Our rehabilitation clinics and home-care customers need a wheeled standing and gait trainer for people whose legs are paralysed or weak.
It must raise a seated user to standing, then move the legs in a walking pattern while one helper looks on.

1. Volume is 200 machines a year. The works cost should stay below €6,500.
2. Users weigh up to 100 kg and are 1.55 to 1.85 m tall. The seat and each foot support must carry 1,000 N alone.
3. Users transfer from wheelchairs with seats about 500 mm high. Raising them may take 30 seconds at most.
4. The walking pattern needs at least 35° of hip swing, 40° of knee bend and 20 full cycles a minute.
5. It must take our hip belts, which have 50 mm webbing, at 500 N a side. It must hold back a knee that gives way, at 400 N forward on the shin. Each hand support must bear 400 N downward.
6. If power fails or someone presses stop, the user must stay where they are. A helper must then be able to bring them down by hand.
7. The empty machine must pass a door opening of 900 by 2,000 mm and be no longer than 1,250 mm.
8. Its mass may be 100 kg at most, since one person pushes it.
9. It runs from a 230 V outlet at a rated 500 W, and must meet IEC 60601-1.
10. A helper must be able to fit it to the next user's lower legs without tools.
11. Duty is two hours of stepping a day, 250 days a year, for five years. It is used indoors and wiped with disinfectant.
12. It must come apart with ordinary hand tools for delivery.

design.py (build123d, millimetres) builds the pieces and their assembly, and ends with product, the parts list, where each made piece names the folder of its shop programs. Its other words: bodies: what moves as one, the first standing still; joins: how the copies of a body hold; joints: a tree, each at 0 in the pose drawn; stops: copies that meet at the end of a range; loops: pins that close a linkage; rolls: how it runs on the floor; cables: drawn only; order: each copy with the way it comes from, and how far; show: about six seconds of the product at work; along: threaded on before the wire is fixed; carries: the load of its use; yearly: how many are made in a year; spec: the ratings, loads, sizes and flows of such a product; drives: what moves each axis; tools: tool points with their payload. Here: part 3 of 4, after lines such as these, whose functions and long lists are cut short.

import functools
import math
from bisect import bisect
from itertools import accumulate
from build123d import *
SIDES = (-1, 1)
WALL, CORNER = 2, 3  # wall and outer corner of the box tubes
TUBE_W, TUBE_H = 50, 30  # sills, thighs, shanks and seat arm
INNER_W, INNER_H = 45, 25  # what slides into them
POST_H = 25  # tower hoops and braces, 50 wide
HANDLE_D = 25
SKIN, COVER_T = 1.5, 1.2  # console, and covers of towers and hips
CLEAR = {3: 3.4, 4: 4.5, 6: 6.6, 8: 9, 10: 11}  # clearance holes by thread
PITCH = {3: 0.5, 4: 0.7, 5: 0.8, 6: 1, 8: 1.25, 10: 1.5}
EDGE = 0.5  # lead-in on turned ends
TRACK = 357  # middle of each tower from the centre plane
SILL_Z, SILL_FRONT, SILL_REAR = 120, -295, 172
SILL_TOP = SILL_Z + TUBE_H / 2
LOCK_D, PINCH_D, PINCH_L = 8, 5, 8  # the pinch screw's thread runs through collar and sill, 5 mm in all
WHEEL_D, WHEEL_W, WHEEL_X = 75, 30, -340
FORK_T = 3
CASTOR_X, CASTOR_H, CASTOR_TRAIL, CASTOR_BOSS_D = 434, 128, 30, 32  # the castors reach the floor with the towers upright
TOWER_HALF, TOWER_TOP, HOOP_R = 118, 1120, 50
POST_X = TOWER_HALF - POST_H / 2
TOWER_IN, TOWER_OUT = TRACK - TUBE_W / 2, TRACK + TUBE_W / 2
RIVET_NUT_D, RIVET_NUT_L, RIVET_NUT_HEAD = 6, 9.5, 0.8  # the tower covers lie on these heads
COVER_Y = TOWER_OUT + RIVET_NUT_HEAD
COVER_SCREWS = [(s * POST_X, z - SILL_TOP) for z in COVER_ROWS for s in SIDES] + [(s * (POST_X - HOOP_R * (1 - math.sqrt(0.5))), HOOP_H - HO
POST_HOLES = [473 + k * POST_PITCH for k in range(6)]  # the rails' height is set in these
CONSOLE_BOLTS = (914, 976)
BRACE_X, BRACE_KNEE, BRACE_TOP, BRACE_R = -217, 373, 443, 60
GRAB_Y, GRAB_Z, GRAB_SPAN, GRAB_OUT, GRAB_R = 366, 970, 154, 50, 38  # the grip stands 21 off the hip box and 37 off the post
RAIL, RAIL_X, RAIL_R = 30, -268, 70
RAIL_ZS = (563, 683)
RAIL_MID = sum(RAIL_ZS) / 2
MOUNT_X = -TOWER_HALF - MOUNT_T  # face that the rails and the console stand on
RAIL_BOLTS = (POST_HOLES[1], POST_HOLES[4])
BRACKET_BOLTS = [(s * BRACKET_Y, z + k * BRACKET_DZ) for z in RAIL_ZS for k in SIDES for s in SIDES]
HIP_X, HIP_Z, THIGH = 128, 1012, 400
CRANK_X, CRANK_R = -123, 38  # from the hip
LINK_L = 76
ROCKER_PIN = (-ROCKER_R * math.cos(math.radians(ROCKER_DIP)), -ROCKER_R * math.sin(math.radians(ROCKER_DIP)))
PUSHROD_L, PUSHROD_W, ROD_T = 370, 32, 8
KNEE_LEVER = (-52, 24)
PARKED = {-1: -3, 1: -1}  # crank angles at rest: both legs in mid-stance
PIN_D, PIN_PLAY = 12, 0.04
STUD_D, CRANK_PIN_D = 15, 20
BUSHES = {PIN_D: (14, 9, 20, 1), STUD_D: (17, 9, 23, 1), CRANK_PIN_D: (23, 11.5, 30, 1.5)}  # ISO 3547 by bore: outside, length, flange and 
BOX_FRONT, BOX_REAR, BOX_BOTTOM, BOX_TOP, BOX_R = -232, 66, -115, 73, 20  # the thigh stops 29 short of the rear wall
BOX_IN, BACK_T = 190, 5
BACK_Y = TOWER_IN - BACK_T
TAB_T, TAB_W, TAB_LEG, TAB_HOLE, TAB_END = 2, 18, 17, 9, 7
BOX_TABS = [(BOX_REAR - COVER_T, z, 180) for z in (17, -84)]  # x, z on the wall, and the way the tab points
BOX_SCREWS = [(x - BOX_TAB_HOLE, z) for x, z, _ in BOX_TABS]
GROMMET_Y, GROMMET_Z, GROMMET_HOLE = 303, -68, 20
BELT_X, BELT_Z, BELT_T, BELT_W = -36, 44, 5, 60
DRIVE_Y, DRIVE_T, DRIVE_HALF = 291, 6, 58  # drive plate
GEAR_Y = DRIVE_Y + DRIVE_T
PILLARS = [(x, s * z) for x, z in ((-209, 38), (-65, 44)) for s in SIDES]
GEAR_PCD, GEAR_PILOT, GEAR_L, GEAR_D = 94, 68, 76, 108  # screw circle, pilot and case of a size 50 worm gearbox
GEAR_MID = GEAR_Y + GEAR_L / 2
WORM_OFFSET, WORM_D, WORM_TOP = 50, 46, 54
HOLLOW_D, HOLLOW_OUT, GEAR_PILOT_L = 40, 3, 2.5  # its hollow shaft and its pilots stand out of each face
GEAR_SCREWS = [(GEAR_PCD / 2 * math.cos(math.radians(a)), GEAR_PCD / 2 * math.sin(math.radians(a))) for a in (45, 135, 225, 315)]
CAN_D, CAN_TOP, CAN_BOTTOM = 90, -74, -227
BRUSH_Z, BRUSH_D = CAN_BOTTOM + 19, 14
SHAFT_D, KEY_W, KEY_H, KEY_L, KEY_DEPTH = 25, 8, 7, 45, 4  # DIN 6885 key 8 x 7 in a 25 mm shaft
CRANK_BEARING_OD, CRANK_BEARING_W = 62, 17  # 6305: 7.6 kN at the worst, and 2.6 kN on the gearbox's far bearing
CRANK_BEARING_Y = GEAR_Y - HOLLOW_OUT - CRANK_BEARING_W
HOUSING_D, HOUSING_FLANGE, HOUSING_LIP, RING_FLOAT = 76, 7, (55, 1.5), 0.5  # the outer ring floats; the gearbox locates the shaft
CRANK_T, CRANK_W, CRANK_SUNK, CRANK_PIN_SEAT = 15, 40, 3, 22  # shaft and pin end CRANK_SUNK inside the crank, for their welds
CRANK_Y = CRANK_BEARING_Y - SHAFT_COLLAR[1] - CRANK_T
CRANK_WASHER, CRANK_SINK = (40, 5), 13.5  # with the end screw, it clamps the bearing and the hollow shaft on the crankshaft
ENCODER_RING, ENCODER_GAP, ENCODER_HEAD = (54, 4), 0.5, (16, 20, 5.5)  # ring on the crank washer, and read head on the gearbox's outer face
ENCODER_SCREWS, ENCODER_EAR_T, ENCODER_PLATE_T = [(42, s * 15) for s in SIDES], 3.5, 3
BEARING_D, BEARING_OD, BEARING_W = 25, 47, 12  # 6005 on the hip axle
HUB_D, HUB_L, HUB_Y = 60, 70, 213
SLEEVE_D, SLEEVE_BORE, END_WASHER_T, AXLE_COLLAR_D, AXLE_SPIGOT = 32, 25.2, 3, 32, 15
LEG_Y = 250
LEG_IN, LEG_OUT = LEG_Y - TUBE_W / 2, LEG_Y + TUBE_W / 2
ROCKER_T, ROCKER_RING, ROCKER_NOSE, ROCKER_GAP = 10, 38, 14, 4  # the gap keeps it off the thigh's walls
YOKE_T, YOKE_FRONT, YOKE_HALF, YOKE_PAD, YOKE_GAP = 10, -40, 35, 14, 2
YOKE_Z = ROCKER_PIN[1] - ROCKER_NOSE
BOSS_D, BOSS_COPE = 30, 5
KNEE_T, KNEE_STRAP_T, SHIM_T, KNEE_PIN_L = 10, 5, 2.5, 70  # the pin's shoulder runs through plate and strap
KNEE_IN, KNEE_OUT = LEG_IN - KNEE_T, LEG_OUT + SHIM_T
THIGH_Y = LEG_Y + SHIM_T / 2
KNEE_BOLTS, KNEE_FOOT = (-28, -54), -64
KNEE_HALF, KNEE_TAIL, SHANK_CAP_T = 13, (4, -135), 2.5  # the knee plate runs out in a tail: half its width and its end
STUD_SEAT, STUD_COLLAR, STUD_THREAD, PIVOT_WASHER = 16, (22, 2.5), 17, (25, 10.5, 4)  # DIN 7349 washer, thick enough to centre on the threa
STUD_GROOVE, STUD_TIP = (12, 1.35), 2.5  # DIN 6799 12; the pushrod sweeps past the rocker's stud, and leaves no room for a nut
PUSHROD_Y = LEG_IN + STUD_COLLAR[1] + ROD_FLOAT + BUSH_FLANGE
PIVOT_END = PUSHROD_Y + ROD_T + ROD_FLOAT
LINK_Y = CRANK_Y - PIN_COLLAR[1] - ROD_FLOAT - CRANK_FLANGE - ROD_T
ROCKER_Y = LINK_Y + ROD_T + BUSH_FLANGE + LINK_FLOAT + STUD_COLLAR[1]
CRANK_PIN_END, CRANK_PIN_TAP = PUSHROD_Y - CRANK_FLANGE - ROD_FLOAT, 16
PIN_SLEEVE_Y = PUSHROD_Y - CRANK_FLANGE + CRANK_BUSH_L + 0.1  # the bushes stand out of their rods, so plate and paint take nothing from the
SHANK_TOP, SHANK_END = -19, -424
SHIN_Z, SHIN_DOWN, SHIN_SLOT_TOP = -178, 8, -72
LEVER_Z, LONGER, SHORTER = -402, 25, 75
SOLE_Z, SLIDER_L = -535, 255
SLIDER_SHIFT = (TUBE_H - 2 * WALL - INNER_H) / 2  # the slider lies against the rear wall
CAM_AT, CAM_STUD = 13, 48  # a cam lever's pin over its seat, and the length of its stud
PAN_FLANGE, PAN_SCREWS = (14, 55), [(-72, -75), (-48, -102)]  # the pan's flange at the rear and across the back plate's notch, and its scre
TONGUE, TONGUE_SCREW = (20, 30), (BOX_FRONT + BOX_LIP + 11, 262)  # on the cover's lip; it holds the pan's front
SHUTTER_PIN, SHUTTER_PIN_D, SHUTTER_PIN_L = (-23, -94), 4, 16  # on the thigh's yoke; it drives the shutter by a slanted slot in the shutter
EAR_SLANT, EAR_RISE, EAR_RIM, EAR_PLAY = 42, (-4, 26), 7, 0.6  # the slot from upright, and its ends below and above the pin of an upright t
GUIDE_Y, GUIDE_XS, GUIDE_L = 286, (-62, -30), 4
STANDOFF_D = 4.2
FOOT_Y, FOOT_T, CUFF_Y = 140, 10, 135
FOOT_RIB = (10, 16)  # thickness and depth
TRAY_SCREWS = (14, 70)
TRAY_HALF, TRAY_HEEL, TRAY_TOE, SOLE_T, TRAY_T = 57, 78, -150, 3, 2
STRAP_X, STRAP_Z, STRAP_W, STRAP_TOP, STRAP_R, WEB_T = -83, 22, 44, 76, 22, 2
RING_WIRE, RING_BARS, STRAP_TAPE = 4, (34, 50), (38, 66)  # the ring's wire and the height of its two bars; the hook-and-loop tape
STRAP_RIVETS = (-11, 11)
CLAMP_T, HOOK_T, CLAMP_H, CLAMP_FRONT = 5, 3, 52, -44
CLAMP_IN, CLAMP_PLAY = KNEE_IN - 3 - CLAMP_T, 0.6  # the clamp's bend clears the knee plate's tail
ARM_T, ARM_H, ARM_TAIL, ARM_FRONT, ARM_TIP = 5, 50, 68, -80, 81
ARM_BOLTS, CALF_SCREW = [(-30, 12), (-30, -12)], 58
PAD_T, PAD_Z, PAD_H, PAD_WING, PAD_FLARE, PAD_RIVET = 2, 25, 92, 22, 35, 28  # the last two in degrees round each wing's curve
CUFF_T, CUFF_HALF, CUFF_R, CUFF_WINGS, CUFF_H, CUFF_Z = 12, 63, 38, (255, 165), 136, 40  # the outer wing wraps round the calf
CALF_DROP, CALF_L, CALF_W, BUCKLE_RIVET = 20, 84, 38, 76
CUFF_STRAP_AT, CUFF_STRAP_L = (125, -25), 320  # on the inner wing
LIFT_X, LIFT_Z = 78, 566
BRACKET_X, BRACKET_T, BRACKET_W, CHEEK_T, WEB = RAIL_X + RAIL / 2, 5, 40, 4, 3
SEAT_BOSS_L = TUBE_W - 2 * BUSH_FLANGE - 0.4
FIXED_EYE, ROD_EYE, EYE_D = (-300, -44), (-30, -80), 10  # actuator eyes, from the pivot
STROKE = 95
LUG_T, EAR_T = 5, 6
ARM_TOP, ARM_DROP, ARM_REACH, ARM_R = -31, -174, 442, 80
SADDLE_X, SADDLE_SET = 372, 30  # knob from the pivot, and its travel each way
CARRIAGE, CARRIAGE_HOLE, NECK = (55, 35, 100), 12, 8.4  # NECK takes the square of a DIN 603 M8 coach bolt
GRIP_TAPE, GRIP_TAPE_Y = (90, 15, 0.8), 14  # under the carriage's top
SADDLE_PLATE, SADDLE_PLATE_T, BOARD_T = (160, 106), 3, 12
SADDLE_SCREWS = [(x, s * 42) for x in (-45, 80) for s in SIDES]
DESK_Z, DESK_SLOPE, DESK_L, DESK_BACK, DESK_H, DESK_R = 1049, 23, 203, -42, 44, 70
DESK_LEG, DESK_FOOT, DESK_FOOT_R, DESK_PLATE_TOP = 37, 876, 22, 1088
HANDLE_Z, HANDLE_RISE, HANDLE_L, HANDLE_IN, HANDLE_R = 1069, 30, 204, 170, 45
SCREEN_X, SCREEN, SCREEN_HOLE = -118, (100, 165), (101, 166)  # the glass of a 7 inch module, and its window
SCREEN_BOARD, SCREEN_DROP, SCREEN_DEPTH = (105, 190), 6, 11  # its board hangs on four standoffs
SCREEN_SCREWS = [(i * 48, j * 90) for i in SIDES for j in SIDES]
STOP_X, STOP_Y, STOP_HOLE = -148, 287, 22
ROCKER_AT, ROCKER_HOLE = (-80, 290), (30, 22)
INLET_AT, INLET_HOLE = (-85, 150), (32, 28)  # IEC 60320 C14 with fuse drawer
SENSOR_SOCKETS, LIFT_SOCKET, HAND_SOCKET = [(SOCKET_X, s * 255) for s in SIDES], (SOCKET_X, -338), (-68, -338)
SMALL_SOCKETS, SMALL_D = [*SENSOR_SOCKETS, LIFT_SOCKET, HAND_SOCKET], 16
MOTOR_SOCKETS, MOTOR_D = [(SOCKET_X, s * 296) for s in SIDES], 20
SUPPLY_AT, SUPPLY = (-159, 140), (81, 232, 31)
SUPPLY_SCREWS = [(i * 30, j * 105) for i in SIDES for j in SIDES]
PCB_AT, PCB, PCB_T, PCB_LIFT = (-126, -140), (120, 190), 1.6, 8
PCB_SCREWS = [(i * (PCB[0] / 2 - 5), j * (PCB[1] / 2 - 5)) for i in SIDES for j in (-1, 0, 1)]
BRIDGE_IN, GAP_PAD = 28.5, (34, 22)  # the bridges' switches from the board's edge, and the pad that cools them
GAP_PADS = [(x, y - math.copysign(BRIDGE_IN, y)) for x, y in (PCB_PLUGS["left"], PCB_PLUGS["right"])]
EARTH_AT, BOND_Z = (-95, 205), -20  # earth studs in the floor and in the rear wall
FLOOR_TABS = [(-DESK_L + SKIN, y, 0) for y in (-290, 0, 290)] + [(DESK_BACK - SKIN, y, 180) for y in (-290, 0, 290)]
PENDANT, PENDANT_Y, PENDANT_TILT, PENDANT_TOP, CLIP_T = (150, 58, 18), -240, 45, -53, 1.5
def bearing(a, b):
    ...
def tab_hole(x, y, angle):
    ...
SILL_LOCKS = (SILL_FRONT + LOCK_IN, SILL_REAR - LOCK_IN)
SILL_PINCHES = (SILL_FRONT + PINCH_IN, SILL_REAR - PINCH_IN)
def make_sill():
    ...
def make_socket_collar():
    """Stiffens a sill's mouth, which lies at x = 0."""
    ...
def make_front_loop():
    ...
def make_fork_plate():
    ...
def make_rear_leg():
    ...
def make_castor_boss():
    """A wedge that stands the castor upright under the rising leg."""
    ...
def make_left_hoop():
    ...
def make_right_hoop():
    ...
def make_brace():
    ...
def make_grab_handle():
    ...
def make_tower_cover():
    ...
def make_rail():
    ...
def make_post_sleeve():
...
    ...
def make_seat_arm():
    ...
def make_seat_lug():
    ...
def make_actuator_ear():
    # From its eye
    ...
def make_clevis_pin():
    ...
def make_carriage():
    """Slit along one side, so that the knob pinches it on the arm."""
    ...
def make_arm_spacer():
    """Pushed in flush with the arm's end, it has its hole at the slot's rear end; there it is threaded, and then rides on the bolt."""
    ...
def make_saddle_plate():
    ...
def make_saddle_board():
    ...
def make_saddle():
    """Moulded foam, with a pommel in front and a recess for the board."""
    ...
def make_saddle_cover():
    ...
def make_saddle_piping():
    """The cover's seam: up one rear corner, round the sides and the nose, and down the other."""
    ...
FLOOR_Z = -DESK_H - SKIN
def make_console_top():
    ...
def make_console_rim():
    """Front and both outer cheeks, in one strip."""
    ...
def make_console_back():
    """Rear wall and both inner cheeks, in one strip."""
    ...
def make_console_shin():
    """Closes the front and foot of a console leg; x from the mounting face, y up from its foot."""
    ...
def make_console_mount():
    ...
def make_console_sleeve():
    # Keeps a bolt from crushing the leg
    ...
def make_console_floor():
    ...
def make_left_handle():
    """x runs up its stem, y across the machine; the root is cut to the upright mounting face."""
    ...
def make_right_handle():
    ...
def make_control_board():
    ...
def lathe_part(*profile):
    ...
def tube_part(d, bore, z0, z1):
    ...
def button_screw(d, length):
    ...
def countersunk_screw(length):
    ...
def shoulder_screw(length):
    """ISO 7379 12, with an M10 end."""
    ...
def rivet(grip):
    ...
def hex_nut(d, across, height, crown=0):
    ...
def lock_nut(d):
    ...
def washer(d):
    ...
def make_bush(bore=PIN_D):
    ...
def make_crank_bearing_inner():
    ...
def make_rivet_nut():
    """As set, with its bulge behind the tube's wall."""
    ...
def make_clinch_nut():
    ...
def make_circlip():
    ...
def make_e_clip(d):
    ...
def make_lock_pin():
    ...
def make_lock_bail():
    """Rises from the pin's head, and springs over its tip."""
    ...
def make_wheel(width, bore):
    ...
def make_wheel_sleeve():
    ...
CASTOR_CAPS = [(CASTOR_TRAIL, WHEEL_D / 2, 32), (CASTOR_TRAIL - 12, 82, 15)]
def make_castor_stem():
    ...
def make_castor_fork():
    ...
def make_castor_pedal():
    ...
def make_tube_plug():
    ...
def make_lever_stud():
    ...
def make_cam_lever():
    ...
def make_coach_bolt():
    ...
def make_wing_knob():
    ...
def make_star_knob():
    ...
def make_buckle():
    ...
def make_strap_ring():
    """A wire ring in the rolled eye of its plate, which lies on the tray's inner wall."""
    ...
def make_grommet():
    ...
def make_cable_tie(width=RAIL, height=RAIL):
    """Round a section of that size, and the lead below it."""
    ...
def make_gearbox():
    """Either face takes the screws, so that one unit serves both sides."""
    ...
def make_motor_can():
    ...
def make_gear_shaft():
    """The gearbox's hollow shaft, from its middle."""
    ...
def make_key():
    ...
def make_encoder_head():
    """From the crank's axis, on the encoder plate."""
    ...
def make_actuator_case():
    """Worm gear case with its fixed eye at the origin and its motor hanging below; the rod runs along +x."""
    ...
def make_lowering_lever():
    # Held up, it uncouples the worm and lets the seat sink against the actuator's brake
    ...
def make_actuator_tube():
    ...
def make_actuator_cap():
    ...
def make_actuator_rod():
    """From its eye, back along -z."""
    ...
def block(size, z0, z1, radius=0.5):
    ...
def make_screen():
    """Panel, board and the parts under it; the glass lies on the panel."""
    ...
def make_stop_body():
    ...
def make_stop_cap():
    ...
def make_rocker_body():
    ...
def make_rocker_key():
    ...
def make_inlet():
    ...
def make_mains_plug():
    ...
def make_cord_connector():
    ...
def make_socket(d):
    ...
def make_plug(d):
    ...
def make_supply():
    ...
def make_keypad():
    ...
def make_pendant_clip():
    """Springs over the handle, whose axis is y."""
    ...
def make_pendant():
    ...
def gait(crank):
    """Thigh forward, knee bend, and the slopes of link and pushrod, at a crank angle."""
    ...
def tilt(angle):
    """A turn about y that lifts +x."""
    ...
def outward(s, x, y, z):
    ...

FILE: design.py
def inward(s, x, y, z):
    return Pos(x, s * y, z) * Rot(90 * s, 0, 0)


def upright(s, y, t, x=0, z=0):
    """A flat piece stood in the XZ plane, from y to y + t out from the centre plane."""
    return Pos(x, y + t if s > 0 else -y, z) * Rot(90, 0, 0)


def forward(x, y, z):
    return Pos(x, y, z) * Rot(0, -90, 0)


def rearward(x, y, z):
    return Pos(x, y, z) * Rot(0, 90, 0)


def facing(x, y, z):
    """A flat piece across the machine: its x along y, its y up, its thickness to the rear."""
    return Plane((x, y, z), x_dir=(0, 1, 0), z_dir=(1, 0, 0)).location


def handed(s):
    """Turns a piece over for the right leg, so that its +y is inward on both."""
    return Rot(180 * (s > 0), 0, 0)


def both(place):
    """The places of the left side, then those of the right."""
    return [at for s in SIDES for at in (place(s) if isinstance(place(s), list) else [place(s)])]


def point(frame, *at):
    return [round(v, 3) for v in (frame * Pos(*at)).position]


def way(frame, *along):
    return [round(v, 5) for v in (frame * Pos(*along)).position - frame.position]


OVER = Rot(180, 0, 0)
POSE = {s: gait(PARKED[s]) for s in SIDES}
HIP = Pos(HIP_X, 0, HIP_Z)
GEAR = HIP * Pos(CRANK_X, 0, 0)
SHAFT_Y = CRANK_Y + CRANK_T
HOLLOW_END = GEAR_Y + GEAR_L + HOLLOW_OUT
MOTOR = {s: GEAR * Pos(-WORM_OFFSET, s * GEAR_MID, 0) for s in SIDES}
CRANK = {s: GEAR * tilt(PARKED[s]) for s in SIDES}
PIN = {s: CRANK[s] * Pos(CRANK_R, 0, 0) * tilt(-PARKED[s]) for s in SIDES}
LINK = {s: PIN[s] * tilt(POSE[s][2]) for s in SIDES}
PUSHROD = {s: PIN[s] * tilt(POSE[s][3]) for s in SIDES}
UPPER = {s: HIP * tilt(-POSE[s][0]) for s in SIDES}
LOWER = {s: UPPER[s] * Pos(0, 0, -THIGH) * tilt(POSE[s][1]) for s in SIDES}
PAN = HIP * Pos(0, 0, BOX_BOTTOM)
PEG = {s: UPPER[s] * outward(s, SHUTTER_PIN[0], THIGH_Y + YOKE_HALF, SHUTTER_PIN[1]) for s in SIDES}
SHUTTER = {s: PAN * Pos(PEG[s].position.X - HIP_X - SHUTTER_PIN[0] - (PEG[s].position.Z - HIP_Z - SHUTTER_PIN[1]) * math.tan(math.radians(EAR_SLANT)), 0) for s in SIDES}
ENCODER = {s: GEAR * outward(s, 0, GEAR_Y + GEAR_L, 0) for s in SIDES}
SHIN = {s: LOWER[s] * Pos(0, 0, SHIN_Z) for s in SIDES}
CALF = {s: SHIN[s] * Pos(CALF_SCREW, 0, 0) * tilt(-CALF_DROP) for s in SIDES}
CALF_Y = CLAMP_IN
CUFF = {s: SHIN[s] * Pos(ARM_FRONT + ARM_T + PAD_T, s * CUFF_Y, CUFF_Z) for s in SIDES}
CAMS = {s: [LOWER[s] * rearward(TUBE_H / 2, s * LEG_Y, LEVER_Z) * Rot(0, 0, 90 * s), SHIN[s] * rearward(TUBE_H / 2 + CLAMP_T, s * LEG_Y, 0) * Rot(0, 0, 30 * s)] for s in SIDES}
FOOT = {s: LOWER[s] * Pos(SLIDER_SHIFT, 0, SOLE_Z) for s in SIDES}
TRAY = {s: FOOT[s] * Pos(0, s * FOOT_Y, 0) for s in SIDES}
STRAP = {s: TRAY[s] * Pos(STRAP_X, 0, 0) * Rot(0, 0, 180 * (s > 0)) for s in SIDES}
CASTOR = {s: Pos(CASTOR_X, s * TRACK, 0) for s in SIDES}
LIFT = Pos(LIFT_X, 0, LIFT_Z)
RAM = LIFT * Pos(FIXED_EYE[0], 0, FIXED_EYE[1]) * tilt(bearing(FIXED_EYE, ROD_EYE))
RAM_L = math.dist(FIXED_EYE, ROD_EYE)
CARRIER = LIFT * Pos(SADDLE_X, 0, ARM_DROP + (CARRIAGE[1] - 2 * WALL - TUBE_H) / 2)
SADDLE = CARRIER * Pos(0, 0, CARRIAGE[1] / 2 + SADDLE_PLATE_T)
DESK = Pos(MOUNT_X, 0, DESK_Z) * tilt(-DESK_SLOPE)
UNDER = DESK * Pos(0, 0, FLOOR_Z)
BOARD = UNDER * Pos(*PCB_AT, PCB_LIFT)
HANDLE = {s: Pos(MOUNT_X, s * TRACK, HANDLE_Z) * tilt(-HANDLE_RISE) * Rot(0, 0, 180) for s in SIDES}
GRIP = (HANDLE[-1] * Pos(HANDLE_L, 0, 0)).position
CLIP = Pos(GRIP.X, PENDANT_Y, GRIP.Z) * tilt(-PENDANT_TILT)
HAND = CLIP * Pos(PENDANT_TOP, 0, HANDLE_D / 2 + CLIP_T)
EARTHS = [UNDER * Pos(*EARTH_AT), DESK * forward(DESK_BACK, EARTH_AT[1], BOND_Z)]
WALL_PLUG = Pos(-600, -40, 18.5)
SOCKETS = [(SILL_FRONT, 180, 0), (SILL_REAR, 0, 40)]  # mouth, the way it faces, and the lean of the lock pin's bail
LOCKS = both(lambda s: [Pos(x, s * TRACK, SILL_Z) * tilt(-lean) * Rot(0, 0, 180 * (s > 0)) for x, (_, _, lean) in zip(SILL_LOCKS, SOCKETS)])
TIES, SIDE_TIE_X, POST_TIE_W = (130, 270), -150, TUBE_W / 2 - CLEAR[8] / 2 + EDGE  # under the lower rail, beside it, and through the post's top hole
ROCKER_X, ROCKER_Z = ROCKER_PIN
LEVER_X, LEVER_H = KNEE_LEVER

if __name__ == "__main__":
    def copies(piece, places):
        return [at * piece for at in places]

    assembly = Compound(children=[
        *copies(make_sill(), both(lambda s: Pos(0, s * TRACK, SILL_Z))),  # Sill
        *copies(make_socket_collar(), both(lambda s: [Pos(x, s * TRACK, SILL_Z) * Rot(0, 0, a) for x, a, _ in SOCKETS])),  # Socket collar
        *copies(make_lock_pin(), LOCKS),  # Lock pin
        *copies(make_lock_bail(), LOCKS),  # Lock bail
        *copies(button_screw(PINCH_D, PINCH_L), both(lambda s: [outward(s, x, TRACK + INNER_W / 2 + PINCH_L, SILL_Z) for x in SILL_PINCHES])),  # Pinch screw
        Pos(0, 0, SILL_Z) * make_front_loop(),  # Front loop-1
        *copies(make_fork_plate(), both(lambda s: [upright(s, y, FORK_T, WHEEL_X, WHEEL_D / 2) for y in (TRACK - INNER_W / 2 - FORK_T, TRACK + INNER_W / 2)])),  # Fork plate
        *copies(make_wheel(WHEEL_W, 12.1), both(lambda s: outward(s, WHEEL_X, TRACK, WHEEL_D / 2))),  # Front wheel

        *copies(make_wheel_sleeve(), both(lambda s: outward(s, WHEEL_X, TRACK, WHEEL_D / 2))),  # Wheel sleeve
        *copies(button_screw(8, 65), both(lambda s: outward(s, WHEEL_X, TRACK + INNER_W / 2 + FORK_T, WHEEL_D / 2))),  # Wheel bolt
        *copies(lock_nut(8), both(lambda s: inward(s, WHEEL_X, TRACK - INNER_W / 2 - FORK_T, WHEEL_D / 2))),  # Wheel nut
        *copies(make_rear_leg(), both(lambda s: upright(s, TRACK, 0, 0, SILL_Z))),  # Rear leg
        *copies(make_castor_boss(), both(lambda s: CASTOR[s] * Pos(0, 0, CASTOR_H))),  # Castor boss
        *copies(make_castor_stem(), CASTOR.values()),  # Castor stem
        *copies(make_castor_fork(), CASTOR.values()),  # Castor fork
        *copies(make_castor_pedal(), CASTOR.values()),  # Castor pedal
        *copies(make_wheel(24, 8.1), both(lambda s: CASTOR[s] * outward(s, CASTOR_TRAIL, 0, WHEEL_D / 2))),  # Castor wheel
        *copies(tube_part(CASTOR_CAPS[0][2], 0, 0, 1.2), both(lambda s: [CASTOR[s] * outward(k, CASTOR_CAPS[0][0], 18, CASTOR_CAPS[0][1]) for k in SIDES])),  # Castor hub cap
        *copies(tube_part(CASTOR_CAPS[1][2], 0, 0, 1.2), both(lambda s: [CASTOR[s] * outward(k, CASTOR_CAPS[1][0], 18, CASTOR_CAPS[1][1]) for k in SIDES])),  # Castor pin cap
        upright(-1, TRACK, 0, 0, SILL_TOP) * make_left_hoop(),  # Left hoop-1
        upright(1, TRACK, 0, 0, SILL_TOP) * make_right_hoop(),  # Right hoop-1
        *copies(make_brace(), both(lambda s: upright(s, TRACK, 0, BRACE_X, SILL_TOP))),  # Brace
        *copies(make_grab_handle(), both(lambda s: upright(s, GRAB_Y, 0, TOWER_HALF, GRAB_Z))),  # Grab handle
        *copies(make_rivet_nut(), both(lambda s: [outward(s, x, TOWER_OUT, z + SILL_TOP) for x, z in COVER_SCREWS])),  # Rivet nut
        *copies(make_tower_cover(), both(lambda s: upright(s, COVER_Y, COVER_T, 0, SILL_TOP))),  # Tower cover
        *copies(button_screw(4, 12), both(lambda s: [outward(s, x, COVER_Y + COVER_T, z + SILL_TOP) for x, z in COVER_SCREWS])),  # Cover screw
        *copies(make_post_sleeve(), both(lambda s: [rearward(-TOWER_HALF, s * TRACK, z) for z in POST_HOLES])),  # Post sleeve
        *copies(make_post_insert(), both(lambda s: [rearward(-TOWER_HALF, s * TRACK, z) for z in CONSOLE_BOLTS])),  # Post insert
        *copies(make_rail(), [Pos(MOUNT_X, 0, z) for z in RAIL_ZS]),  # Rail
        Pos(RAIL_X, 0, RAIL_ZS[0] + RAIL / 2) * make_rail_post(),  # Rail post-1
        *copies(make_rail_mount(), both(lambda s: facing(MOUNT_X, s * TRACK, RAIL_MID))),  # Rail mount
        *copies(button_screw(8, 45), both(lambda s: [forward(MOUNT_X, s * TRACK, z) for z in RAIL_BOLTS])),  # Rail bolt
        *copies(lock_nut(8), both(lambda s: [rearward(POST_H - TOWER_HALF, s * TRACK, z) for z in RAIL_BOLTS])),  # Rail nut
        *copies(make_back_plate(), both(lambda s: HIP * upright(s, BACK_Y, BACK_T))),  # Back plate
        *copies(make_box_face(), both(lambda s: HIP * upright(s, BOX_IN, COVER_T))),  # Box face
        HIP * upright(-1, BACK_Y, 0) * make_left_box_band(),  # Left box band-1
        HIP * upright(1, BACK_Y, 0) * make_right_box_band(),  # Right box band-1
        *copies(make_cover_tab(), both(lambda s: [HIP * Pos(x, 0, z) * tilt(a) * inward(s, 0, BACK_Y, 0) for x, z, a in BOX_TABS])),  # Cover tab
        *copies(make_box_floor(), both(lambda s: PAN * Pos(0, 0, -COVER_T * (s > 0)) * handed(-s))),  # Box floor
        PAN * make_left_box_pan(),  # Left box pan-1
        PAN * make_right_box_pan(),  # Right box pan-1
        SHUTTER[-1] * make_left_shutter(),  # Left shutter-1
        SHUTTER[1] * make_right_shutter(),  # Right shutter-1
        *copies(tube_part(STANDOFF_D, 3, 0, GUIDE_L), both(lambda s: [PAN * Pos(x, s * GUIDE_Y, -SKIN) for x in GUIDE_XS])),  # Shutter guide
        *copies(washer(3), both(lambda s: [PAN * Pos(x, s * GUIDE_Y, GUIDE_L - SKIN) for x in GUIDE_XS])),  # Shutter washer
        *copies(button_screw(3, 4), both(lambda s: [PAN * Pos(x, s * GUIDE_Y, GUIDE_L - SKIN + 0.5) for x in GUIDE_XS])),  # Shutter screw
        *copies(make_clinch_nut(), both(lambda s: [*(HIP * inward(s, x, BACK_Y - TAB_T, z) for x, z in BOX_SCREWS), PAN * Pos(TONGUE_SCREW[0], s * TONGUE_SCREW[1], COVER_T)])),  # Box nut
        *copies(button_screw(4, 10), both(lambda s: [*(HIP * outward(s, x, TOWER_IN, z) for x, z in BOX_SCREWS), PAN * Pos(TONGUE_SCREW[0], s * TONGUE_SCREW[1], -SKIN) * OVER])),  # Box screw
        *copies(make_clinch_nut(), both(lambda s: [HIP * inward(s, x, BACK_Y - SKIN, z) for x, z in PAN_SCREWS])),  # Pan nut
        *copies(button_screw(4, 10), both(lambda s: [HIP * outward(s, x, TOWER_IN, z) for x, z in PAN_SCREWS])),  # Pan screw
        *copies(make_belt_loop(), both(lambda s: HIP * upright(s, BOX_IN - BELT_T, BELT_T, BELT_X, BELT_Z))),  # Belt loop
        *copies(washer(8), both(lambda s: HIP * inward(s, BELT_X, BOX_IN - BELT_T, BELT_Z))),  # Belt washer
        *copies(button_screw(8, 20), both(lambda s: HIP * inward(s, BELT_X, BOX_IN - BELT_T - 1.6, BELT_Z))),  # Belt bolt
        *copies(make_belt_post(), both(lambda s: HIP * inward(s, BELT_X, BACK_Y, BELT_Z))),  # Belt post
        *copies(make_grommet(), both(lambda s: HIP * rearward(BOX_FRONT, s * GROMMET_Y, GROMMET_Z))),  # Grommet
        *copies(make_pillar(), both(lambda s: [HIP * inward(s, x, BACK_Y, z) for x, z in PILLARS])),  # Pillar
        *copies(button_screw(8, 16), both(lambda s: [HIP * outward(s, x, TOWER_IN, z) for x, z in PILLARS])),  # Pillar screw
        *copies(make_drive_plate(), both(lambda s: HIP * upright(s, DRIVE_Y, DRIVE_T))),  # Drive plate
        *copies(button_screw(8, 16), both(lambda s: [HIP * inward(s, x, DRIVE_Y, z) for x, z in PILLARS])),  # Drive plate screw
        *copies(make_bearing_housing(), both(lambda s: GEAR * outward(s, 0, DRIVE_Y, 0))),  # Bearing housing
        *copies(make_crank_bearing_inner(), both(lambda s: GEAR * outward(s, 0, CRANK_BEARING_Y, 0))),  # Crank bearing inner
        *copies(tube_part(CRANK_BEARING_OD, 36.8, 0.1, CRANK_BEARING_W - 0.1), both(lambda s: GEAR * outward(s, 0, CRANK_BEARING_Y, 0))),  # Crank bearing outer
        *copies(make_gearbox(), both(lambda s: GEAR * Pos(0, s * GEAR_MID, 0))),  # Gearbox
        *copies(make_motor_can(), MOTOR.values()),  # Hip motor
        *copies(tube_part(BRUSH_D, 0, 0, 4), both(lambda s: [MOTOR[s] * outward(k, 0, CAN_D / 2 - 3, BRUSH_Z) for k in SIDES])),  # Brush cap
        *copies(make_gear_shaft(), both(lambda s: CRANK[s] * outward(s, 0, GEAR_MID, 0))),  # Gear shaft
        *copies(button_screw(6, 25), both(lambda s: [GEAR * inward(s, x, DRIVE_Y - HOUSING_FLANGE, z) for x, z in GEAR_SCREWS])),  # Gearbox screw
        *copies(make_encoder_plate(), ENCODER.values()),  # Encoder plate
        *copies(button_screw(6, 12), both(lambda s: [ENCODER[s] * Pos(*at, ENCODER_PLATE_T) for at in GEAR_SCREWS[::3]])),  # Encoder plate screw
        *copies(make_encoder_head(), both(lambda s: ENCODER[s] * Pos(0, 0, ENCODER_PLATE_T))),  # Encoder head
        *copies(button_screw(3, 6), both(lambda s: [ENCODER[s] * Pos(*at, ENCODER_PLATE_T + ENCODER_EAR_T) for at in ENCODER_SCREWS])),  # Encoder screw
        *copies(tube_part(ENCODER_RING[0], CRANK_WASHER[0] + 0.1, 0, ENCODER_RING[1]), both(lambda s: CRANK[s] * outward(s, 0, HOLLOW_END + CRANK_WASHER[1] - ENCODER_RING[1], 0))),  # Encoder ring
        *copies(make_key(), both(lambda s: CRANK[s] * inward(s, SHAFT_D / 2 - KEY_DEPTH, SHAFT_Y + SHAFT_TIP, 0))),  # Key
        *copies(make_crankshaft(), both(lambda s: CRANK[s] * outward(s, 0, SHAFT_Y, 0))),  # Crankshaft
        *copies(make_crank(), both(lambda s: CRANK[s] * upright(s, CRANK_Y, CRANK_T))),  # Crank
        *copies(make_crank_pin(), both(lambda s: CRANK[s] * inward(s, CRANK_R, CRANK_Y, 0))),  # Crank pin
        *copies(make_crank_washer(), both(lambda s: CRANK[s] * outward(s, 0, HOLLOW_END, 0))),  # Crank washer
        *copies(countersunk_screw(20), both(lambda s: CRANK[s] * outward(s, 0, HOLLOW_END + CRANK_WASHER[1], 0))),  # Crank screw
        *copies(make_pin_sleeve(), both(lambda s: PIN[s] * outward(s, 0, PIN_SLEEVE_Y, 0))),  # Pin sleeve
        *copies(button_screw(8, 16), both(lambda s: PIN[s] * inward(s, 0, CRANK_PIN_END - END_WASHER_T, 0))),  # Crank pin screw
        *copies(make_hip_link(), both(lambda s: LINK[s] * upright(s, LINK_Y, ROD_T))),  # Hip link
        *copies(make_pushrod(), both(lambda s: PUSHROD[s] * upright(s, PUSHROD_Y, ROD_T))),  # Pushrod
        *copies(make_bush(CRANK_PIN_D), both(lambda s: [LINK[s] * inward(s, 0, LINK_Y + ROD_T, 0), PUSHROD[s] * outward(s, 0, PUSHROD_Y, 0)])),  # Crank bush
        *copies(make_bush(STUD_D), both(lambda s: LINK[s] * inward(s, LINK_L, LINK_Y + ROD_T, 0))),  # Link bush
        *copies(make_bush(STUD_D), both(lambda s: PUSHROD[s] * outward(s, PUSHROD_L, PUSHROD_Y, 0))),  # Pushrod bush
        *copies(tube_part(*PIVOT_WASHER[:2], 0, PIVOT_WASHER[2]), both(lambda s: LOWER[s] * outward(s, LEVER_X, PIVOT_END, LEVER_H))),  # Pivot washer
        *copies(lock_nut(10), both(lambda s: LOWER[s] * outward(s, LEVER_X, PIVOT_END + PIVOT_WASHER[2], LEVER_H))),  # Pivot nut
        *copies(make_hip_axle(), both(lambda s: HIP * inward(s, 0, BACK_Y, 0))),  # Hip axle
        *copies(make_axle_ring(), both(lambda s: HIP * inward(s, 0, DRIVE_Y, 0))),  # Axle ring
        *copies(make_bearing_sleeve(), both(lambda s: HIP * outward(s, 0, HUB_Y + BEARING_W, 0))),  # Bearing sleeve
        *copies(tube_part(32, BEARING_D, 0, BEARING_W), both(lambda s: [HIP * outward(s, 0, y, 0) for y in (HUB_Y, HUB_Y + HUB_L - BEARING_W)])),  # Hip bearing inner
        *copies(tube_part(BEARING_OD, 32.2, 0, BEARING_W), both(lambda s: [HIP * outward(s, 0, y, 0) for y in (HUB_Y, HUB_Y + HUB_L - BEARING_W)])),  # Hip bearing outer
        *copies(make_axle_washer(), both(lambda s: HIP * outward(s, 0, TOWER_IN, 0))),  # Axle washer
        *copies(make_end_washer(), both(lambda s: [HIP * inward(s, 0, HUB_Y, 0), PIN[s] * inward(s, 0, CRANK_PIN_END, 0)])),  # End washer
        *copies(button_screw(8, 20), both(lambda s: [HIP * outward(s, 0, TOWER_IN + END_WASHER_T, 0), HIP * inward(s, 0, HUB_Y - END_WASHER_T, 0)])),  # Axle screw
        *copies(make_hip_hub(), both(lambda s: UPPER[s] * outward(s, 0, HUB_Y, 0))),  # Hip hub
        *copies(make_circlip(), both(lambda s: [UPPER[s] * outward(s, 0, HUB_Y + BEARING_W, 0), UPPER[s] * inward(s, 0, HUB_Y + HUB_L - BEARING_W, 0)])),  # Hub circlip
        *copies(make_thigh(), both(lambda s: UPPER[s] * Pos(0, s * THIGH_Y, 0))),  # Thigh
        *copies(make_rocker(), both(lambda s: UPPER[s] * upright(s, ROCKER_Y, ROCKER_T))),  # Rocker
        *copies(make_thigh_yoke(), both(lambda s: UPPER[s] * Pos(0, s * THIGH_Y, YOKE_Z))),  # Thigh yoke
        *copies(tube_part(SHUTTER_PIN_D, 0, 0, SHUTTER_PIN_L), both(PEG.get)),  # Shutter pin
        *copies(make_rocker_stud(), both(lambda s: UPPER[s] * inward(s, ROCKER_X, ROCKER_Y, ROCKER_Z))),  # Rocker stud
        *copies(make_e_clip(STUD_GROOVE[0]), both(lambda s: UPPER[s] * inward(s, ROCKER_X, ROCKER_Y - ROCKER_GROOVE - 0.025, ROCKER_Z))),  # Rocker clip
        *copies(make_pivot_stud(), both(lambda s: LOWER[s] * outward(s, LEVER_X, LEG_IN, LEVER_H))),  # Pivot stud
        *copies(make_knee_boss(), both(lambda s: UPPER[s] * outward(s, 0, THIGH_Y - TUBE_W / 2, -THIGH))),  # Knee boss
        *copies(make_bush(), both(lambda s: [UPPER[s] * outward(s, 0, THIGH_Y - TUBE_W / 2, -THIGH), UPPER[s] * inward(s, 0, THIGH_Y + TUBE_W / 2, -THIGH)])),  # Knee bush
        *copies(make_knee_plate(), both(lambda s: LOWER[s] * upright(s, KNEE_IN, KNEE_T))),  # Knee plate
        *copies(make_knee_strap(), both(lambda s: LOWER[s] * upright(s, KNEE_OUT, KNEE_STRAP_T))),  # Knee strap
        *copies(make_knee_shim(), both(lambda s: LOWER[s] * upright(s, LEG_OUT, SHIM_T))),  # Knee shim
        *copies(make_knee_sleeve(), both(lambda s: [LOWER[s] * outward(s, 0, LEG_IN, z) for z in KNEE_BOLTS])),  # Knee sleeve
        *copies(shoulder_screw(KNEE_PIN_L), both(lambda s: LOWER[s] * inward(s, 0, KNEE_OUT + KNEE_STRAP_T - KNEE_PIN_L, 0))),  # Knee pin
        *copies(washer(12), both(lambda s: LOWER[s] * inward(s, 0, KNEE_IN, 0))),  # Knee washer
        *copies(washer(10), both(lambda s: LOWER[s] * outward(s, 0, KNEE_OUT + KNEE_STRAP_T, 0))),  # Knee pin washer
        *copies(lock_nut(10), both(lambda s: LOWER[s] * outward(s, 0, KNEE_OUT + KNEE_STRAP_T + 2, 0))),  # Knee pin nut
        *copies(button_screw(8, 80), both(lambda s: [LOWER[s] * inward(s, 0, KNEE_IN, z) for z in KNEE_BOLTS])),  # Knee bolt
        *copies(lock_nut(8), both(lambda s: [LOWER[s] * outward(s, 0, KNEE_OUT + KNEE_STRAP_T, z) for z in KNEE_BOLTS])),  # Knee nut
        *copies(make_shank(), both(lambda s: LOWER[s] * Pos(0, s * LEG_Y, 0) * Rot(0, 0, 180 * (s < 0)))),  # Shank
        *copies(make_shank_liner(), both(lambda s: LOWER[s] * rearward(WALL - TUBE_H / 2, s * LEG_Y, LEVER_Z))),  # Shank liner
        *copies(make_shank_cap(), both(lambda s: LOWER[s] * Pos(0, s * LEG_Y, SHANK_TOP - SHANK_CAP_T))),  # Shank cap
        *copies(make_slider(), both(lambda s: FOOT[s] * Pos(0, s * LEG_Y, 0))),  # Slider
        *copies(make_slider_spacer(), both(lambda s: LOWER[s] * rearward(SLIDER_SHIFT, s * LEG_Y, LEVER_Z))),  # Slider spacer
        *copies(make_cam_lever(), both(CAMS.get)),  # Cam lever
        *copies(make_lever_stud(), both(CAMS.get)),  # Lever stud
        *copies(lock_nut(8), both(lambda s: [LOWER[s] * forward(-TUBE_H / 2, s * LEG_Y, LEVER_Z), SHIN[s] * forward(-TUBE_H / 2 - HOOK_T, s * LEG_Y, 0)])),  # Lever nut
        *copies(make_foot_plate(), both(lambda s: FOOT[s] * Pos(0, s * LEG_Y, -FOOT_T * (s < 0)) * handed(s))),  # Foot plate
        *copies(make_foot_rib(), both(lambda s: FOOT[s] * facing(-FOOT_RIB[0] / 2, s * LEG_Y, -FOOT_T) * Pos(0, 0, FOOT_RIB[0] * (s > 0)) * Rot(0, 180 * (s > 0), 0))),  # Foot rib
        *copies(make_tray_sole(), TRAY.values()),  # Tray sole
        *copies(make_tray_wall(), TRAY.values()),  # Tray wall
        *copies(button_screw(6, 12), both(lambda s: [TRAY[s] * Pos(x, 0, SOLE_T) for x in TRAY_SCREWS])),  # Tray screw
        *copies(make_foot_strap(), STRAP.values()),  # Foot strap
        *copies(block(STRAP_TAPE, 0, RING_WIRE), both(lambda s: STRAP[s] * Pos(0, -4, STRAP_TOP + WEB_T / 2))),  # Strap tape
        *copies(make_strap_ring(), STRAP.values()),  # Strap ring
        *copies(rivet(4), both(lambda s: [TRAY[s] * outward(k, STRAP_X + x, TRAY_HALF + TRAY_T + WEB_T, STRAP_Z) for k in SIDES for x in STRAP_RIVETS])),  # Strap rivet
        *copies(make_shin_clamp(), both(lambda s: SHIN[s] * Pos(0, s * LEG_Y, 0) * handed(s))),  # Shin clamp
        *copies(make_clamp_hook(), both(lambda s: SHIN[s] * Pos(0, s * LEG_Y, 0) * handed(s))),  # Clamp hook
        *copies(make_shin_arm(), both(lambda s: SHIN[s] * Pos(0, s * LEG_Y, 0) * handed(s))),  # Shin arm
        *copies(button_screw(6, 20), both(lambda s: [SHIN[s] * inward(s, x, CLAMP_IN - ARM_T, z) for x, z in ARM_BOLTS])),  # Shin bolt
        *copies(lock_nut(6), both(lambda s: [SHIN[s] * outward(s, x, CLAMP_IN + CLAMP_T, z) for x, z in ARM_BOLTS])),  # Shin nut
        *copies(make_shin_plate(), both(lambda s: SHIN[s] * Pos(ARM_FRONT + ARM_T, s * CUFF_Y, 0))),  # Shin plate
        *copies(tube_part(6, 0, 0, 16), both(lambda s: SHIN[s] * forward(ARM_FRONT + ARM_T + PAD_T, s * CUFF_Y, 0))),  # Shin stud
        *copies(make_wing_knob(), both(lambda s: SHIN[s] * forward(ARM_FRONT, s * CUFF_Y, 0))),  # Wing knob
        *copies(make_cuff_shell(), both(lambda s: CUFF[s] * handed(s))),  # Cuff shell
        *copies(rivet(PAD_T + WEB_T), both(lambda s: [CUFF[s] * at for at in pad_rivets(0, 0)])),  # Cuff rivet
        *copies(make_cuff_pad(), both(lambda s: CUFF[s] * handed(s))),  # Cuff pad
        *copies(make_calf_strap(), both(lambda s: CALF[s] * upright(s, CALF_Y, WEB_T))),  # Calf strap
        *copies(button_screw(4, 6), both(lambda s: CALF[s] * outward(s, 0, CALF_Y + WEB_T, 0))),  # Calf screw
        *copies(make_buckle(), both(lambda s: CALF[s] * upright(s, CALF_Y + WEB_T / 2, 0, CALF_L + 12))),  # Buckle
        *copies(rivet(12), both(lambda s: CALF[s] * outward(s, BUCKLE_RIVET, CALF_Y + WEB_T / 2 + 6, 0))),  # Buckle rivet
        *copies(make_cuff_strap(), both(lambda s: CUFF[s] * Pos(CUFF_STRAP_AT[0], 0, CUFF_STRAP_AT[1]) * tilt(7) * upright(s, -CUFF_HALF - WEB_T, WEB_T))),  # Cuff strap
        facing(BRACKET_X, 0, RAIL_MID) * make_bracket_plate(),  # Bracket plate-1
        *copies(make_bracket_cheek(), both(lambda s: LIFT * upright(s, BRACKET_W / 2 - CHEEK_T, CHEEK_T))),  # Bracket cheek
        LIFT * Rot(90, 0, 0) * make_bracket_top(),  # Bracket top-1
        LIFT * Pos(-10, 0, -BOSS_D / 2) * make_bracket_floor(),  # Bracket floor-1
        LIFT * inward(1, 0, SEAT_BOSS_L / 2, 0) * make_seat_boss(),  # Seat boss-1
        *copies(make_bush(), both(lambda s: LIFT * inward(s, 0, SEAT_BOSS_L / 2, 0))),  # Seat bush
        *copies(button_screw(6, 45), [forward(RAIL_X - RAIL / 2, y, z) for y, z in BRACKET_BOLTS]),  # Bracket bolt
        *copies(lock_nut(6), [rearward(BRACKET_X + BRACKET_T, y, z) for y, z in BRACKET_BOLTS]),  # Bracket nut
        LIFT * Rot(90, 0, 0) * make_seat_arm(),  # Seat arm-1
        *copies(make_seat_lug(), both(lambda s: LIFT * upright(s, TUBE_W / 2, LUG_T))),  # Seat lug
        *copies(make_actuator_ear(), both(lambda s: LIFT * upright(s, BRACKET_W / 2 - EAR_T, EAR_T, *ROD_EYE))),  # Actuator ear
        LIFT * outward(-1, 0, TUBE_W / 2 + LUG_T, 0) * shoulder_screw(TUBE_W + 2 * LUG_T),  # Seat pin-1
        LIFT * outward(1, 0, TUBE_W / 2 + LUG_T, 0) * washer(10),  # Seat washer-1
        LIFT * outward(1, 0, TUBE_W / 2 + LUG_T + 2, 0) * lock_nut(10),  # Seat nut-1
        RAM * make_actuator_case(),  # Actuator case-1
        RAM * make_lowering_lever(),  # Lowering lever-1
        RAM * rearward(0, 0, 0) * make_actuator_tube(),  # Actuator tube-1
        RAM * rearward(0, 0, 0) * make_actuator_cap(),  # Actuator cap-1
        RAM * rearward(RAM_L, 0, 0) * make_actuator_rod(),  # Actuator rod-1
        *copies(make_clevis_pin(), [LIFT * inward(-1, x, BRACKET_W / 2, z) for x, z in (FIXED_EYE, ROD_EYE)]),  # Clevis pin
        *copies(make_e_clip(CLEVIS_GROOVE[0]), [LIFT * outward(1, x, CLEVIS_GROOVE[1] - BRACKET_W / 2 + 0.05, z) * Rot(0, 0, -90) for x, z in (FIXED_EYE, ROD_EYE)]),  # Clevis clip
        CARRIER * make_carriage(),  # Carriage-1
        *copies(block(GRIP_TAPE[:2], -GRIP_TAPE[2], 0), [CARRIER * Pos(0, s * GRIP_TAPE_Y, CARRIAGE[1] / 2 - WALL) for s in SIDES]),  # Grip tape
        LIFT * Pos(SADDLE_X, 0, ARM_DROP) * make_arm_spacer(),  # Arm spacer-1
        SADDLE * make_coach_bolt(),  # Saddle bolt-1
        CARRIER * Pos(0, 0, -CARRIAGE[1] / 2) * OVER * make_star_knob(),  # Saddle knob-1
        SADDLE * Pos(0, 0, -SADDLE_PLATE_T) * make_saddle_plate(),  # Saddle plate-1
        SADDLE * make_saddle_board(),  # Saddle board-1
        SADDLE * make_saddle(),  # Saddle-1
        SADDLE * make_saddle_cover(),  # Saddle cover-1
        SADDLE * make_saddle_piping(),  # Saddle piping-1
        *copies(lathe_part((0, -13), (0.4, -13), (2.1, -9.6), (2.1, 0), (4, 0), (4, 2), (2.6, 3.5), (0, 3.5)), [SADDLE * Pos(x, y, -SADDLE_PLATE_T) * OVER for x, y in SADDLE_SCREWS]),  # Saddle screw
        DESK * make_console_top(),  # Console top-1
        DESK * make_console_rim(),  # Console rim-1
        DESK * make_console_back(),  # Console back-1
        *copies(make_console_shin(), both(lambda s: upright(s, TRACK, 0, MOUNT_X, DESK_FOOT))),  # Console shin
        *copies(make_console_mount(), both(lambda s: facing(MOUNT_X, s * TRACK, DESK_FOOT))),  # Console mount
        *copies(make_console_sleeve(), both(lambda s: [forward(MOUNT_X, s * TRACK, z) for z in CONSOLE_BOLTS])),  # Console sleeve
        *copies(button_screw(8, 65), both(lambda s: [forward(MOUNT_X - DESK_LEG, s * TRACK, z) for z in CONSOLE_BOLTS])),  # Console bolt
        HANDLE[-1] * make_left_handle(),  # Left handle-1
        HANDLE[1] * make_right_handle(),  # Right handle-1

        *copies(make_tube_plug(), both(lambda s: inward(s, GRIP.X, TRACK - HANDLE_IN, GRIP.Z))),  # Handle plug
        CLIP * make_pendant_clip(),  # Hand control clip-1
        HAND * make_pendant(),  # Hand control-1
        HAND * make_keypad(),  # Keypad-1
        *copies(make_floor_tab(), [DESK * Pos(x, y, -DESK_H) * Rot(0, 0, a) for x, y, a in FLOOR_TABS]),  # Floor tab
        *copies(make_clinch_nut(), [DESK * Pos(*tab_hole(*tab), TAB_T - DESK_H) for tab in FLOOR_TABS]),  # Floor nut
        UNDER * make_console_floor(),  # Console floor-1
        *copies(button_screw(4, 8), [UNDER * Pos(*tab_hole(*tab)) * OVER for tab in FLOOR_TABS]),  # Floor screw
        DESK * Pos(SCREEN_X, 0) * make_screen(),  # Screen-1
        DESK * Pos(SCREEN_X, 0) * block(SCREEN, -1, 0.5),  # Screen glass-1
        *copies(tube_part(STANDOFF_D, 3, 0, SCREEN_DROP), [DESK * Pos(SCREEN_X + x, y) * OVER for x, y in SCREEN_SCREWS]),  # Screen standoff
        *copies(button_screw(3, 6), [DESK * Pos(SCREEN_X + x, y, -SCREEN_DROP - PCB_T) * OVER for x, y in SCREEN_SCREWS]),  # Screen screw
        *copies(make_stop_body(), both(lambda s: DESK * Pos(STOP_X, s * STOP_Y))),  # Stop switch
        *copies(make_stop_cap(), both(lambda s: DESK * Pos(STOP_X, s * STOP_Y))),  # Stop button
        *copies(hex_nut(STOP_HOLE, 26, 4), both(lambda s: DESK * Pos(STOP_X, s * STOP_Y, -SKIN) * OVER)),  # Stop nut
        DESK * Pos(*ROCKER_AT) * make_rocker_body(),  # Mains switch-1
        DESK * Pos(*ROCKER_AT) * make_rocker_key(),  # Mains rocker-1
        UNDER * Pos(*INLET_AT) * OVER * make_inlet(),  # Mains inlet-1
        UNDER * Pos(*INLET_AT) * OVER * make_cord_connector(),  # Cord connector-1
        WALL_PLUG * forward(0, 0, 0) * make_mains_plug(),  # Mains plug-1
        *copies(make_socket(SMALL_D), [UNDER * Pos(*at) * OVER for at in SENSOR_SOCKETS]),  # Small socket
        UNDER * Pos(*LIFT_SOCKET) * OVER * make_socket(SMALL_D),  # Lift socket-1
        UNDER * Pos(*HAND_SOCKET) * OVER * make_socket(SMALL_D),  # Hand socket-1
        *copies(hex_nut(SMALL_D, 19, 3), [UNDER * Pos(*at, SKIN) for at in SMALL_SOCKETS]),  # Small socket nut
        *copies(make_plug(SMALL_D), [UNDER * Pos(*at) * OVER for at in SENSOR_SOCKETS]),  # Small plug
        UNDER * Pos(*LIFT_SOCKET) * OVER * make_plug(SMALL_D),  # Lift plug-1
        UNDER * Pos(*HAND_SOCKET) * OVER * make_plug(SMALL_D),  # Hand plug-1
        *copies(make_socket(MOTOR_D), [UNDER * Pos(*at) * OVER for at in MOTOR_SOCKETS]),  # Motor socket
        *copies(hex_nut(MOTOR_D, 23, 3), [UNDER * Pos(*at, SKIN) for at in MOTOR_SOCKETS]),  # Motor socket nut
        *copies(make_plug(MOTOR_D), [UNDER * Pos(*at) * OVER for at in MOTOR_SOCKETS]),  # Motor plug
        UNDER * Pos(*SUPPLY_AT, SKIN) * make_supply(),  # Power supply-1
        *copies(button_screw(3, 6), [UNDER * Pos(*SUPPLY_AT) * Pos(*at) * OVER for at in SUPPLY_SCREWS]),  # Supply screw
        *copies(tube_part(STANDOFF_D, 3, 0, PCB_LIFT), [UNDER * Pos(*PCB_AT) * Pos(*at) for at in PCB_SCREWS]),  # Standoff
        *copies(block(GAP_PAD, SKIN, PCB_LIFT), [UNDER * Pos(*PCB_AT) * Pos(*at) for at in GAP_PADS]),  # Gap pad
        BOARD * make_control_board(),  # Control board-1
        *copies(button_screw(3, 6), [BOARD * Pos(*at, PCB_T) for at in PCB_SCREWS]),  # Board screw
        *copies(tube_part(4, 0, 0, 12), EARTHS),  # Earth stud
        *copies(washer(4), [at * Pos(0, 0, SKIN) for at in EARTHS]),  # Earth washer
        *copies(lock_nut(4), [at * Pos(0, 0, SKIN + 0.8) for at in EARTHS]),  # Earth nut
        *copies(make_cable_tie(), [*(upright(-1, y, 0, RAIL_X, RAIL_ZS[0]) for y in TIES), facing(SIDE_TIE_X, -TRACK, RAIL_ZS[0]) * Rot(0, 0, 90)]),  # Cable tie
        Pos(-POST_X, -TOWER_IN - POST_TIE_W / 2, POST_HOLES[-1]) * Rot(0, 0, 180) * make_cable_tie(POST_H, POST_TIE_W),  # Post tie-1
    ])


# ==== The product

NAME = {-1: "left", 1: "right"}
STEEL, SHEET, STRONG = "mild steel S235", "steel DC01", "structural steel S355"
WHITE, BLACK, ZINC = "#f4f1ec paint", "black paint", "zinc steel"
MADE = [
    (STEEL, WHITE, "Sill, Socket collar, Front loop, Fork plate, Castor boss, Left hoop, Right hoop, Post sleeve, Post insert, Brace, Grab handle, Rail post, Hip link, Pushrod, Hip hub, "
                   "Knee boss, Knee sleeve, Shank cap, Tray sole, Bracket cheek, Bracket top, Bracket floor, Seat boss, Console sleeve"),
    (SHEET, WHITE, "Box face, Box floor, Left box band, Right box band, Cover tab, Floor tab, Knee shim, Tray wall, Shin plate, Console top, Console rim, Console back, Console shin"),
    (STRONG, WHITE, "Rear leg, Rail, Rail mount, Back plate, Belt post, Belt loop, Thigh, Thigh yoke, Rocker, Rocker stud, Knee plate, Pivot stud, Shank, Slider, Foot plate, Foot rib, "
                    "Shin clamp, Clamp hook, Shin arm, Bracket plate, Console mount, Left handle, Right handle"),
    (STRONG, BLACK, "Seat arm"),
    (STEEL, BLACK, "Knee strap, Seat lug, Actuator ear, Carriage, Saddle plate"),
    (STEEL, ZINC, "End washer, Axle washer, Crank washer, Encoder plate"),
    (STRONG, ZINC, "Drive plate, Crank, Crankshaft, Crank pin"),
    ("free-cutting steel 11SMnPb30", ZINC, "Pillar, Axle ring, Pin sleeve"),
    ("alloy steel 42CrMo4", ZINC, "Hip axle, Clevis pin"),
    ("aluminium 5052-H32", WHITE, "Tower cover, Left box pan, Right box pan, Console floor"),  # the floor takes the heat of the power supply and the bridges
    ("acetal (POM)", "white plastic", "Left shutter, Right shutter"),
    ("aluminium 6061-T6", "aluminium", "Bearing housing, Bearing sleeve, Slider spacer, Arm spacer"),
    ("foam", "#141414 plastic", "Cuff pad, Saddle"),
    ("fabric", "#141414 plastic", "Cuff shell, Foot strap, Calf strap, Cuff strap"),
    ("leather", "#141414 plastic", "Saddle cover"),
    ("plywood", BLACK, "Saddle board"),
    ("FR4", "green", "Control board"),
    (SHEET, ZINC, "Shank liner"),
]
# Screws in the tapped holes of the base, the towers, the hip drives and the legs, and the castors' stems, go in with medium thread locker.
STANDARD = {
    "ISO7380 M3x4": "Shutter screw", "ISO7380 M3x6": "Supply screw, Board screw, Screen screw, Encoder screw", "RIVET 4x4": "Strap rivet, Cuff rivet", "ISO7380 M4x6": "Calf screw", "ISO7380 M4x8": "Floor screw",
    "ISO7380 M4x10": "Box screw, Pan screw", "ISO7380 M4x12": "Cover screw", "ISO7380 M6x12": "Encoder plate screw, Tray screw",
    "ISO7380 M5x8": "Pinch screw", "ISO7380 M6x20": "Shin bolt", "ISO7380 M6x25": "Gearbox screw", "ISO7380 M6x45": "Bracket bolt",
    "ISO7380 M8x16": "Pillar screw, Drive plate screw, Crank pin screw", "ISO7380 M8x20": "Axle screw, Belt bolt", "ISO7380 M8x45": "Rail bolt", "ISO7380 M8x65": "Wheel bolt, Console bolt",
    "ISO7380 M8x80": "Knee bolt", "ISO10642 M6x20": "Crank screw", "TAPPING 4.2x13": "Saddle screw",
    "ISO7040 M6": "Shin nut, Bracket nut", "ISO7040 M8": "Wheel nut, Rail nut, Knee nut, Lever nut", "ISO7040 M10": "Pivot nut, Knee pin nut, Seat nut",
    "ISO10511 M4": "Earth nut", "CLINCH M4": "Floor nut, Box nut, Pan nut", "ISO7089 M3": "Shutter washer", "ISO7089 M4": "Earth washer", "ISO7089 M8": "Belt washer", "ISO7089 M10": "Seat washer, Knee pin washer",
    "DIN6799 8": "Clevis clip", "DIN6799 12": "Rocker clip", "RIVET 4x12": "Buckle rivet", "STUD M6x16": "Shin stud", "STUD M4x12": "Earth stud", "STANDOFF M3x8": "Standoff",
    "STANDOFF M3x4": "Shutter guide", "STANDOFF M3x6": "Screen standoff", "BEARING 6005": "Hip bearing inner, Hip bearing outer",
}
GEARMOTOR = "self-locking worm gear motor, size 50, brushed DC, 24 V 300 W, 80:1, 25 rpm and 60 N m at its 25 mm hollow shaft, with Hall sensor"
ENCODER_UNIT = "bearingless absolute magnetic encoder, ring 54 x 40 and read head, 5 V, 0.5 to 4.5 V over a turn"
ACTUATOR = f"medical linear actuator 24 V 90 W, 6000 N, {STROKE} mm stroke, worm and lead screw, with brake, emergency lowering, potentiometer and end switches"
CASTOR_UNIT = "medical swivel castor 75 mm, 80 kg, with foot brake and M10 stem"
WHEEL_UNIT = "rubber wheel 75 x 30, 100 kg, with ball bearing and axle sleeve"
CRANK_BEARING_UNIT = "sealed ball bearing 6305-2RS, 25 x 62 x 17"
STOP_UNIT = "emergency stop switch 22 mm, latching, 2 NC, 24 V 3 A"
SWITCH_UNIT = "lighted rocker switch, 2 poles, 250 V 16 A"
SCREEN_UNIT = "7 inch serial touch screen module 190 x 105, 5 V 3 W"
LOCK_UNIT, CAM_UNIT = "lock pin 8 x 65 with square spring clip", "quick-release cam lever, 4 kN, with M8 x 48 stud"
HAND_UNIT = "hand control with spring clip, 10 keys, 5 V"
MOTOR_UNIT = "keyed round panel socket 20 mm, 2 pins, 35 A"
SMALL_PINS = {"Small": 4, "Lift": 5, "Hand": 6}  # sensors, actuator and hand control: no plug enters another's socket


def thread(male, d, z0, z1, pitch=None):
    return {"male": male, "d": d, "pitch": pitch or PITCH[d], "from": [0, 0, z0], "to": [0, 0, z1]}


def tapped(d, start, end):
    return {"male": False, "d": d, "pitch": PITCH[d], "from": list(start), "to": list(end)}


def unit(name, material, finish, grams, *threads, **more):
    return {"bought": name, "material": material, "finish": finish, "grams": grams, **({"threads": list(threads)} if threads else {}), **more}


pieces = {name: {"folder": name.lower().replace(" ", "_"), "material": material, "finish": finish} for material, finish, names in MADE for name in names.split(", ")}
pieces |= {name: {"bought": size, "finish": ZINC} for size, names in STANDARD.items() for name in names.split(", ")}
pieces |= {name: unit("PTFE-lined flanged bronze bush {} x {} x {}".format(bore, *BUSHES[bore]), "phosphor bronze", "bronze", grams)
           for name, bore, grams in (("Knee bush", PIN_D, 4), ("Seat bush", PIN_D, 4), ("Link bush", STUD_D, 5), ("Pushrod bush", STUD_D, 5), ("Crank bush", CRANK_PIN_D, 12))}
pieces |= {name: unit(f"shoulder screw ISO 7379 12 x {length}, M10", "alloy steel 42CrMo4", "blackened steel", grams, thread(True, 10, -length, -length - 16))
           for name, length, grams in (("Knee pin", KNEE_PIN_L, 86), ("Seat pin", TUBE_W + 2 * LUG_T, 78))}
for kind, pins in SMALL_PINS.items():
    pieces[f"{kind} socket"] = unit(f"keyed round panel socket 16 mm, {pins} pins, 5 A", "zinc", "chrome", 10, thread(True, SMALL_D, -8, 0, 1), thread(True, SMALL_D, 2, 8, 1))
    pieces[f"{kind} plug"] = unit(f"keyed round plug 16 mm, {pins} pins, 5 A", "zinc", "chrome", 16, thread(False, SMALL_D, 2, 8, 1))
pieces |= {
    "Crank bearing inner": unit(CRANK_BEARING_UNIT, "bearing steel 100Cr6", "steel", 70),
    "Crank bearing outer": unit(CRANK_BEARING_UNIT, "bearing steel 100Cr6", "steel", 160),
    "Pivot washer": unit("thick washer DIN 7349 10.5 x 25 x 4", STEEL, ZINC, 13),
    "Strap ring": unit("steel strap ring for 45 mm webbing, on a rivet plate", STEEL, "chrome", 30),
    "Strap tape": unit("sew-on hook-and-loop tape, 38 mm, a pair", "fabric", "#141414 plastic", 2),
    "Saddle piping": unit("vinyl upholstery piping 3 mm", "leather", "#141414 plastic", 6, flexible=True),
    "Rivet nut": unit("blind rivet nut M4 with 9 mm flat head", "cold-heading steel C10C", ZINC, 1, thread(False, 4, -WALL - 2, -RIVET_NUT_L), set=True),
    "Grip tape": unit("self-adhesive rubber grip tape 15 x 0.8", "rubber NBR", "black rubber", 1),
    "Knee washer": {"bought": "ISO7089 M12", "finish": "blackened steel"},
    "Hub circlip": unit("internal circlip DIN 472 47 x 1.75", "spring steel", "blackened steel", 6, flexible=True),
    "Key": unit("parallel key DIN 6885 B 8 x 7 x 45", "steel C45", "steel", 20),
    "Lock pin": unit(LOCK_UNIT, "steel C45", ZINC, 32),
    "Lock bail": unit(LOCK_UNIT, "spring steel", ZINC, 9, flexible=True),
    "Front wheel": unit(WHEEL_UNIT, "rubber", "black rubber", 140),
    "Wheel sleeve": unit(WHEEL_UNIT, STEEL, ZINC, 35),
    "Castor stem": unit(CASTOR_UNIT, STEEL, "white plastic", 90, thread(True, 10, CASTOR_H, CASTOR_H + 15)),
    "Castor fork": unit(CASTOR_UNIT, "PA6-GF30", "white plastic", 200),
    "Castor pedal": unit(CASTOR_UNIT, "PA6", "#55564c plastic", 18),
    "Castor wheel": unit(CASTOR_UNIT, "TPU", "#3a4060 plastic", 100),
    "Castor hub cap": unit(CASTOR_UNIT, "PP", "black plastic", 1),
    "Castor pin cap": unit(CASTOR_UNIT, "PP", "black plastic", 0.3),
    "Grommet": unit("rubber grommet, 20 mm hole, 14 mm bore", "rubber", "black rubber", 2),
    "Gearbox": unit(GEARMOTOR, "aluminium A380", "aluminium", 2600, *[tapped(6, (x, s * GEAR_L / 2, z), (x, s * (GEAR_L / 2 - 14), z)) for x, z in GEAR_SCREWS for s in SIDES]),
    "Hip motor": unit(GEARMOTOR, STEEL, "dark grey paint", 3500),
    "Brush cap": unit(GEARMOTOR, "bakelite", "black plastic", 1),
    "Gear shaft": unit(GEARMOTOR, "steel C45", "steel", 450),
    "Shutter pin": unit("weld pin ISO 13918 UT 4 x 16", STEEL, WHITE, 1.6),
    "Encoder ring": unit(ENCODER_UNIT, "stainless steel 420", "steel", 25),
    "Encoder head": unit(ENCODER_UNIT, "PBT-GF30", "black plastic", 5),
    "Gap pad": unit("self-adhesive thermal gap pad 34 x 22 x 7.5, 3 W/m K", "silicone", "grey rubber", 14, flexible=True),
    "Cam lever": unit(CAM_UNIT, "aluminium A380", BLACK, 28),
    "Lever stud": unit(CAM_UNIT, "steel C45", ZINC, 32, thread(True, 8, -26, -CAM_STUD)),
    "Saddle bolt": unit("coach bolt DIN 603 M8 x 50", "bolt steel 23MnB4", ZINC, 27, thread(True, 8, -26, -50)),
    "Wing knob": unit("wing knob M6", "PA6-GF30", "black plastic", 9, thread(False, 6, 0, 13)),
    "Saddle knob": unit("star knob 40 mm with M8 brass bush", "PA6-GF30", "black plastic", 24, thread(False, 8, 0, 17)),
    "Buckle": unit("cam buckle for 38 mm webbing", "acetal (POM)", "black plastic", 26),
    "Handle plug": unit("soft plug for 25 x 2 tube", "TPE", "white plastic", 3),
    "Cable tie": unit("cable tie 3.6 x 150", "PA6", "black plastic", 1, flexible=True),
    "Post tie": unit("cable tie 3.6 x 150", "PA6", "black plastic", 1, flexible=True),
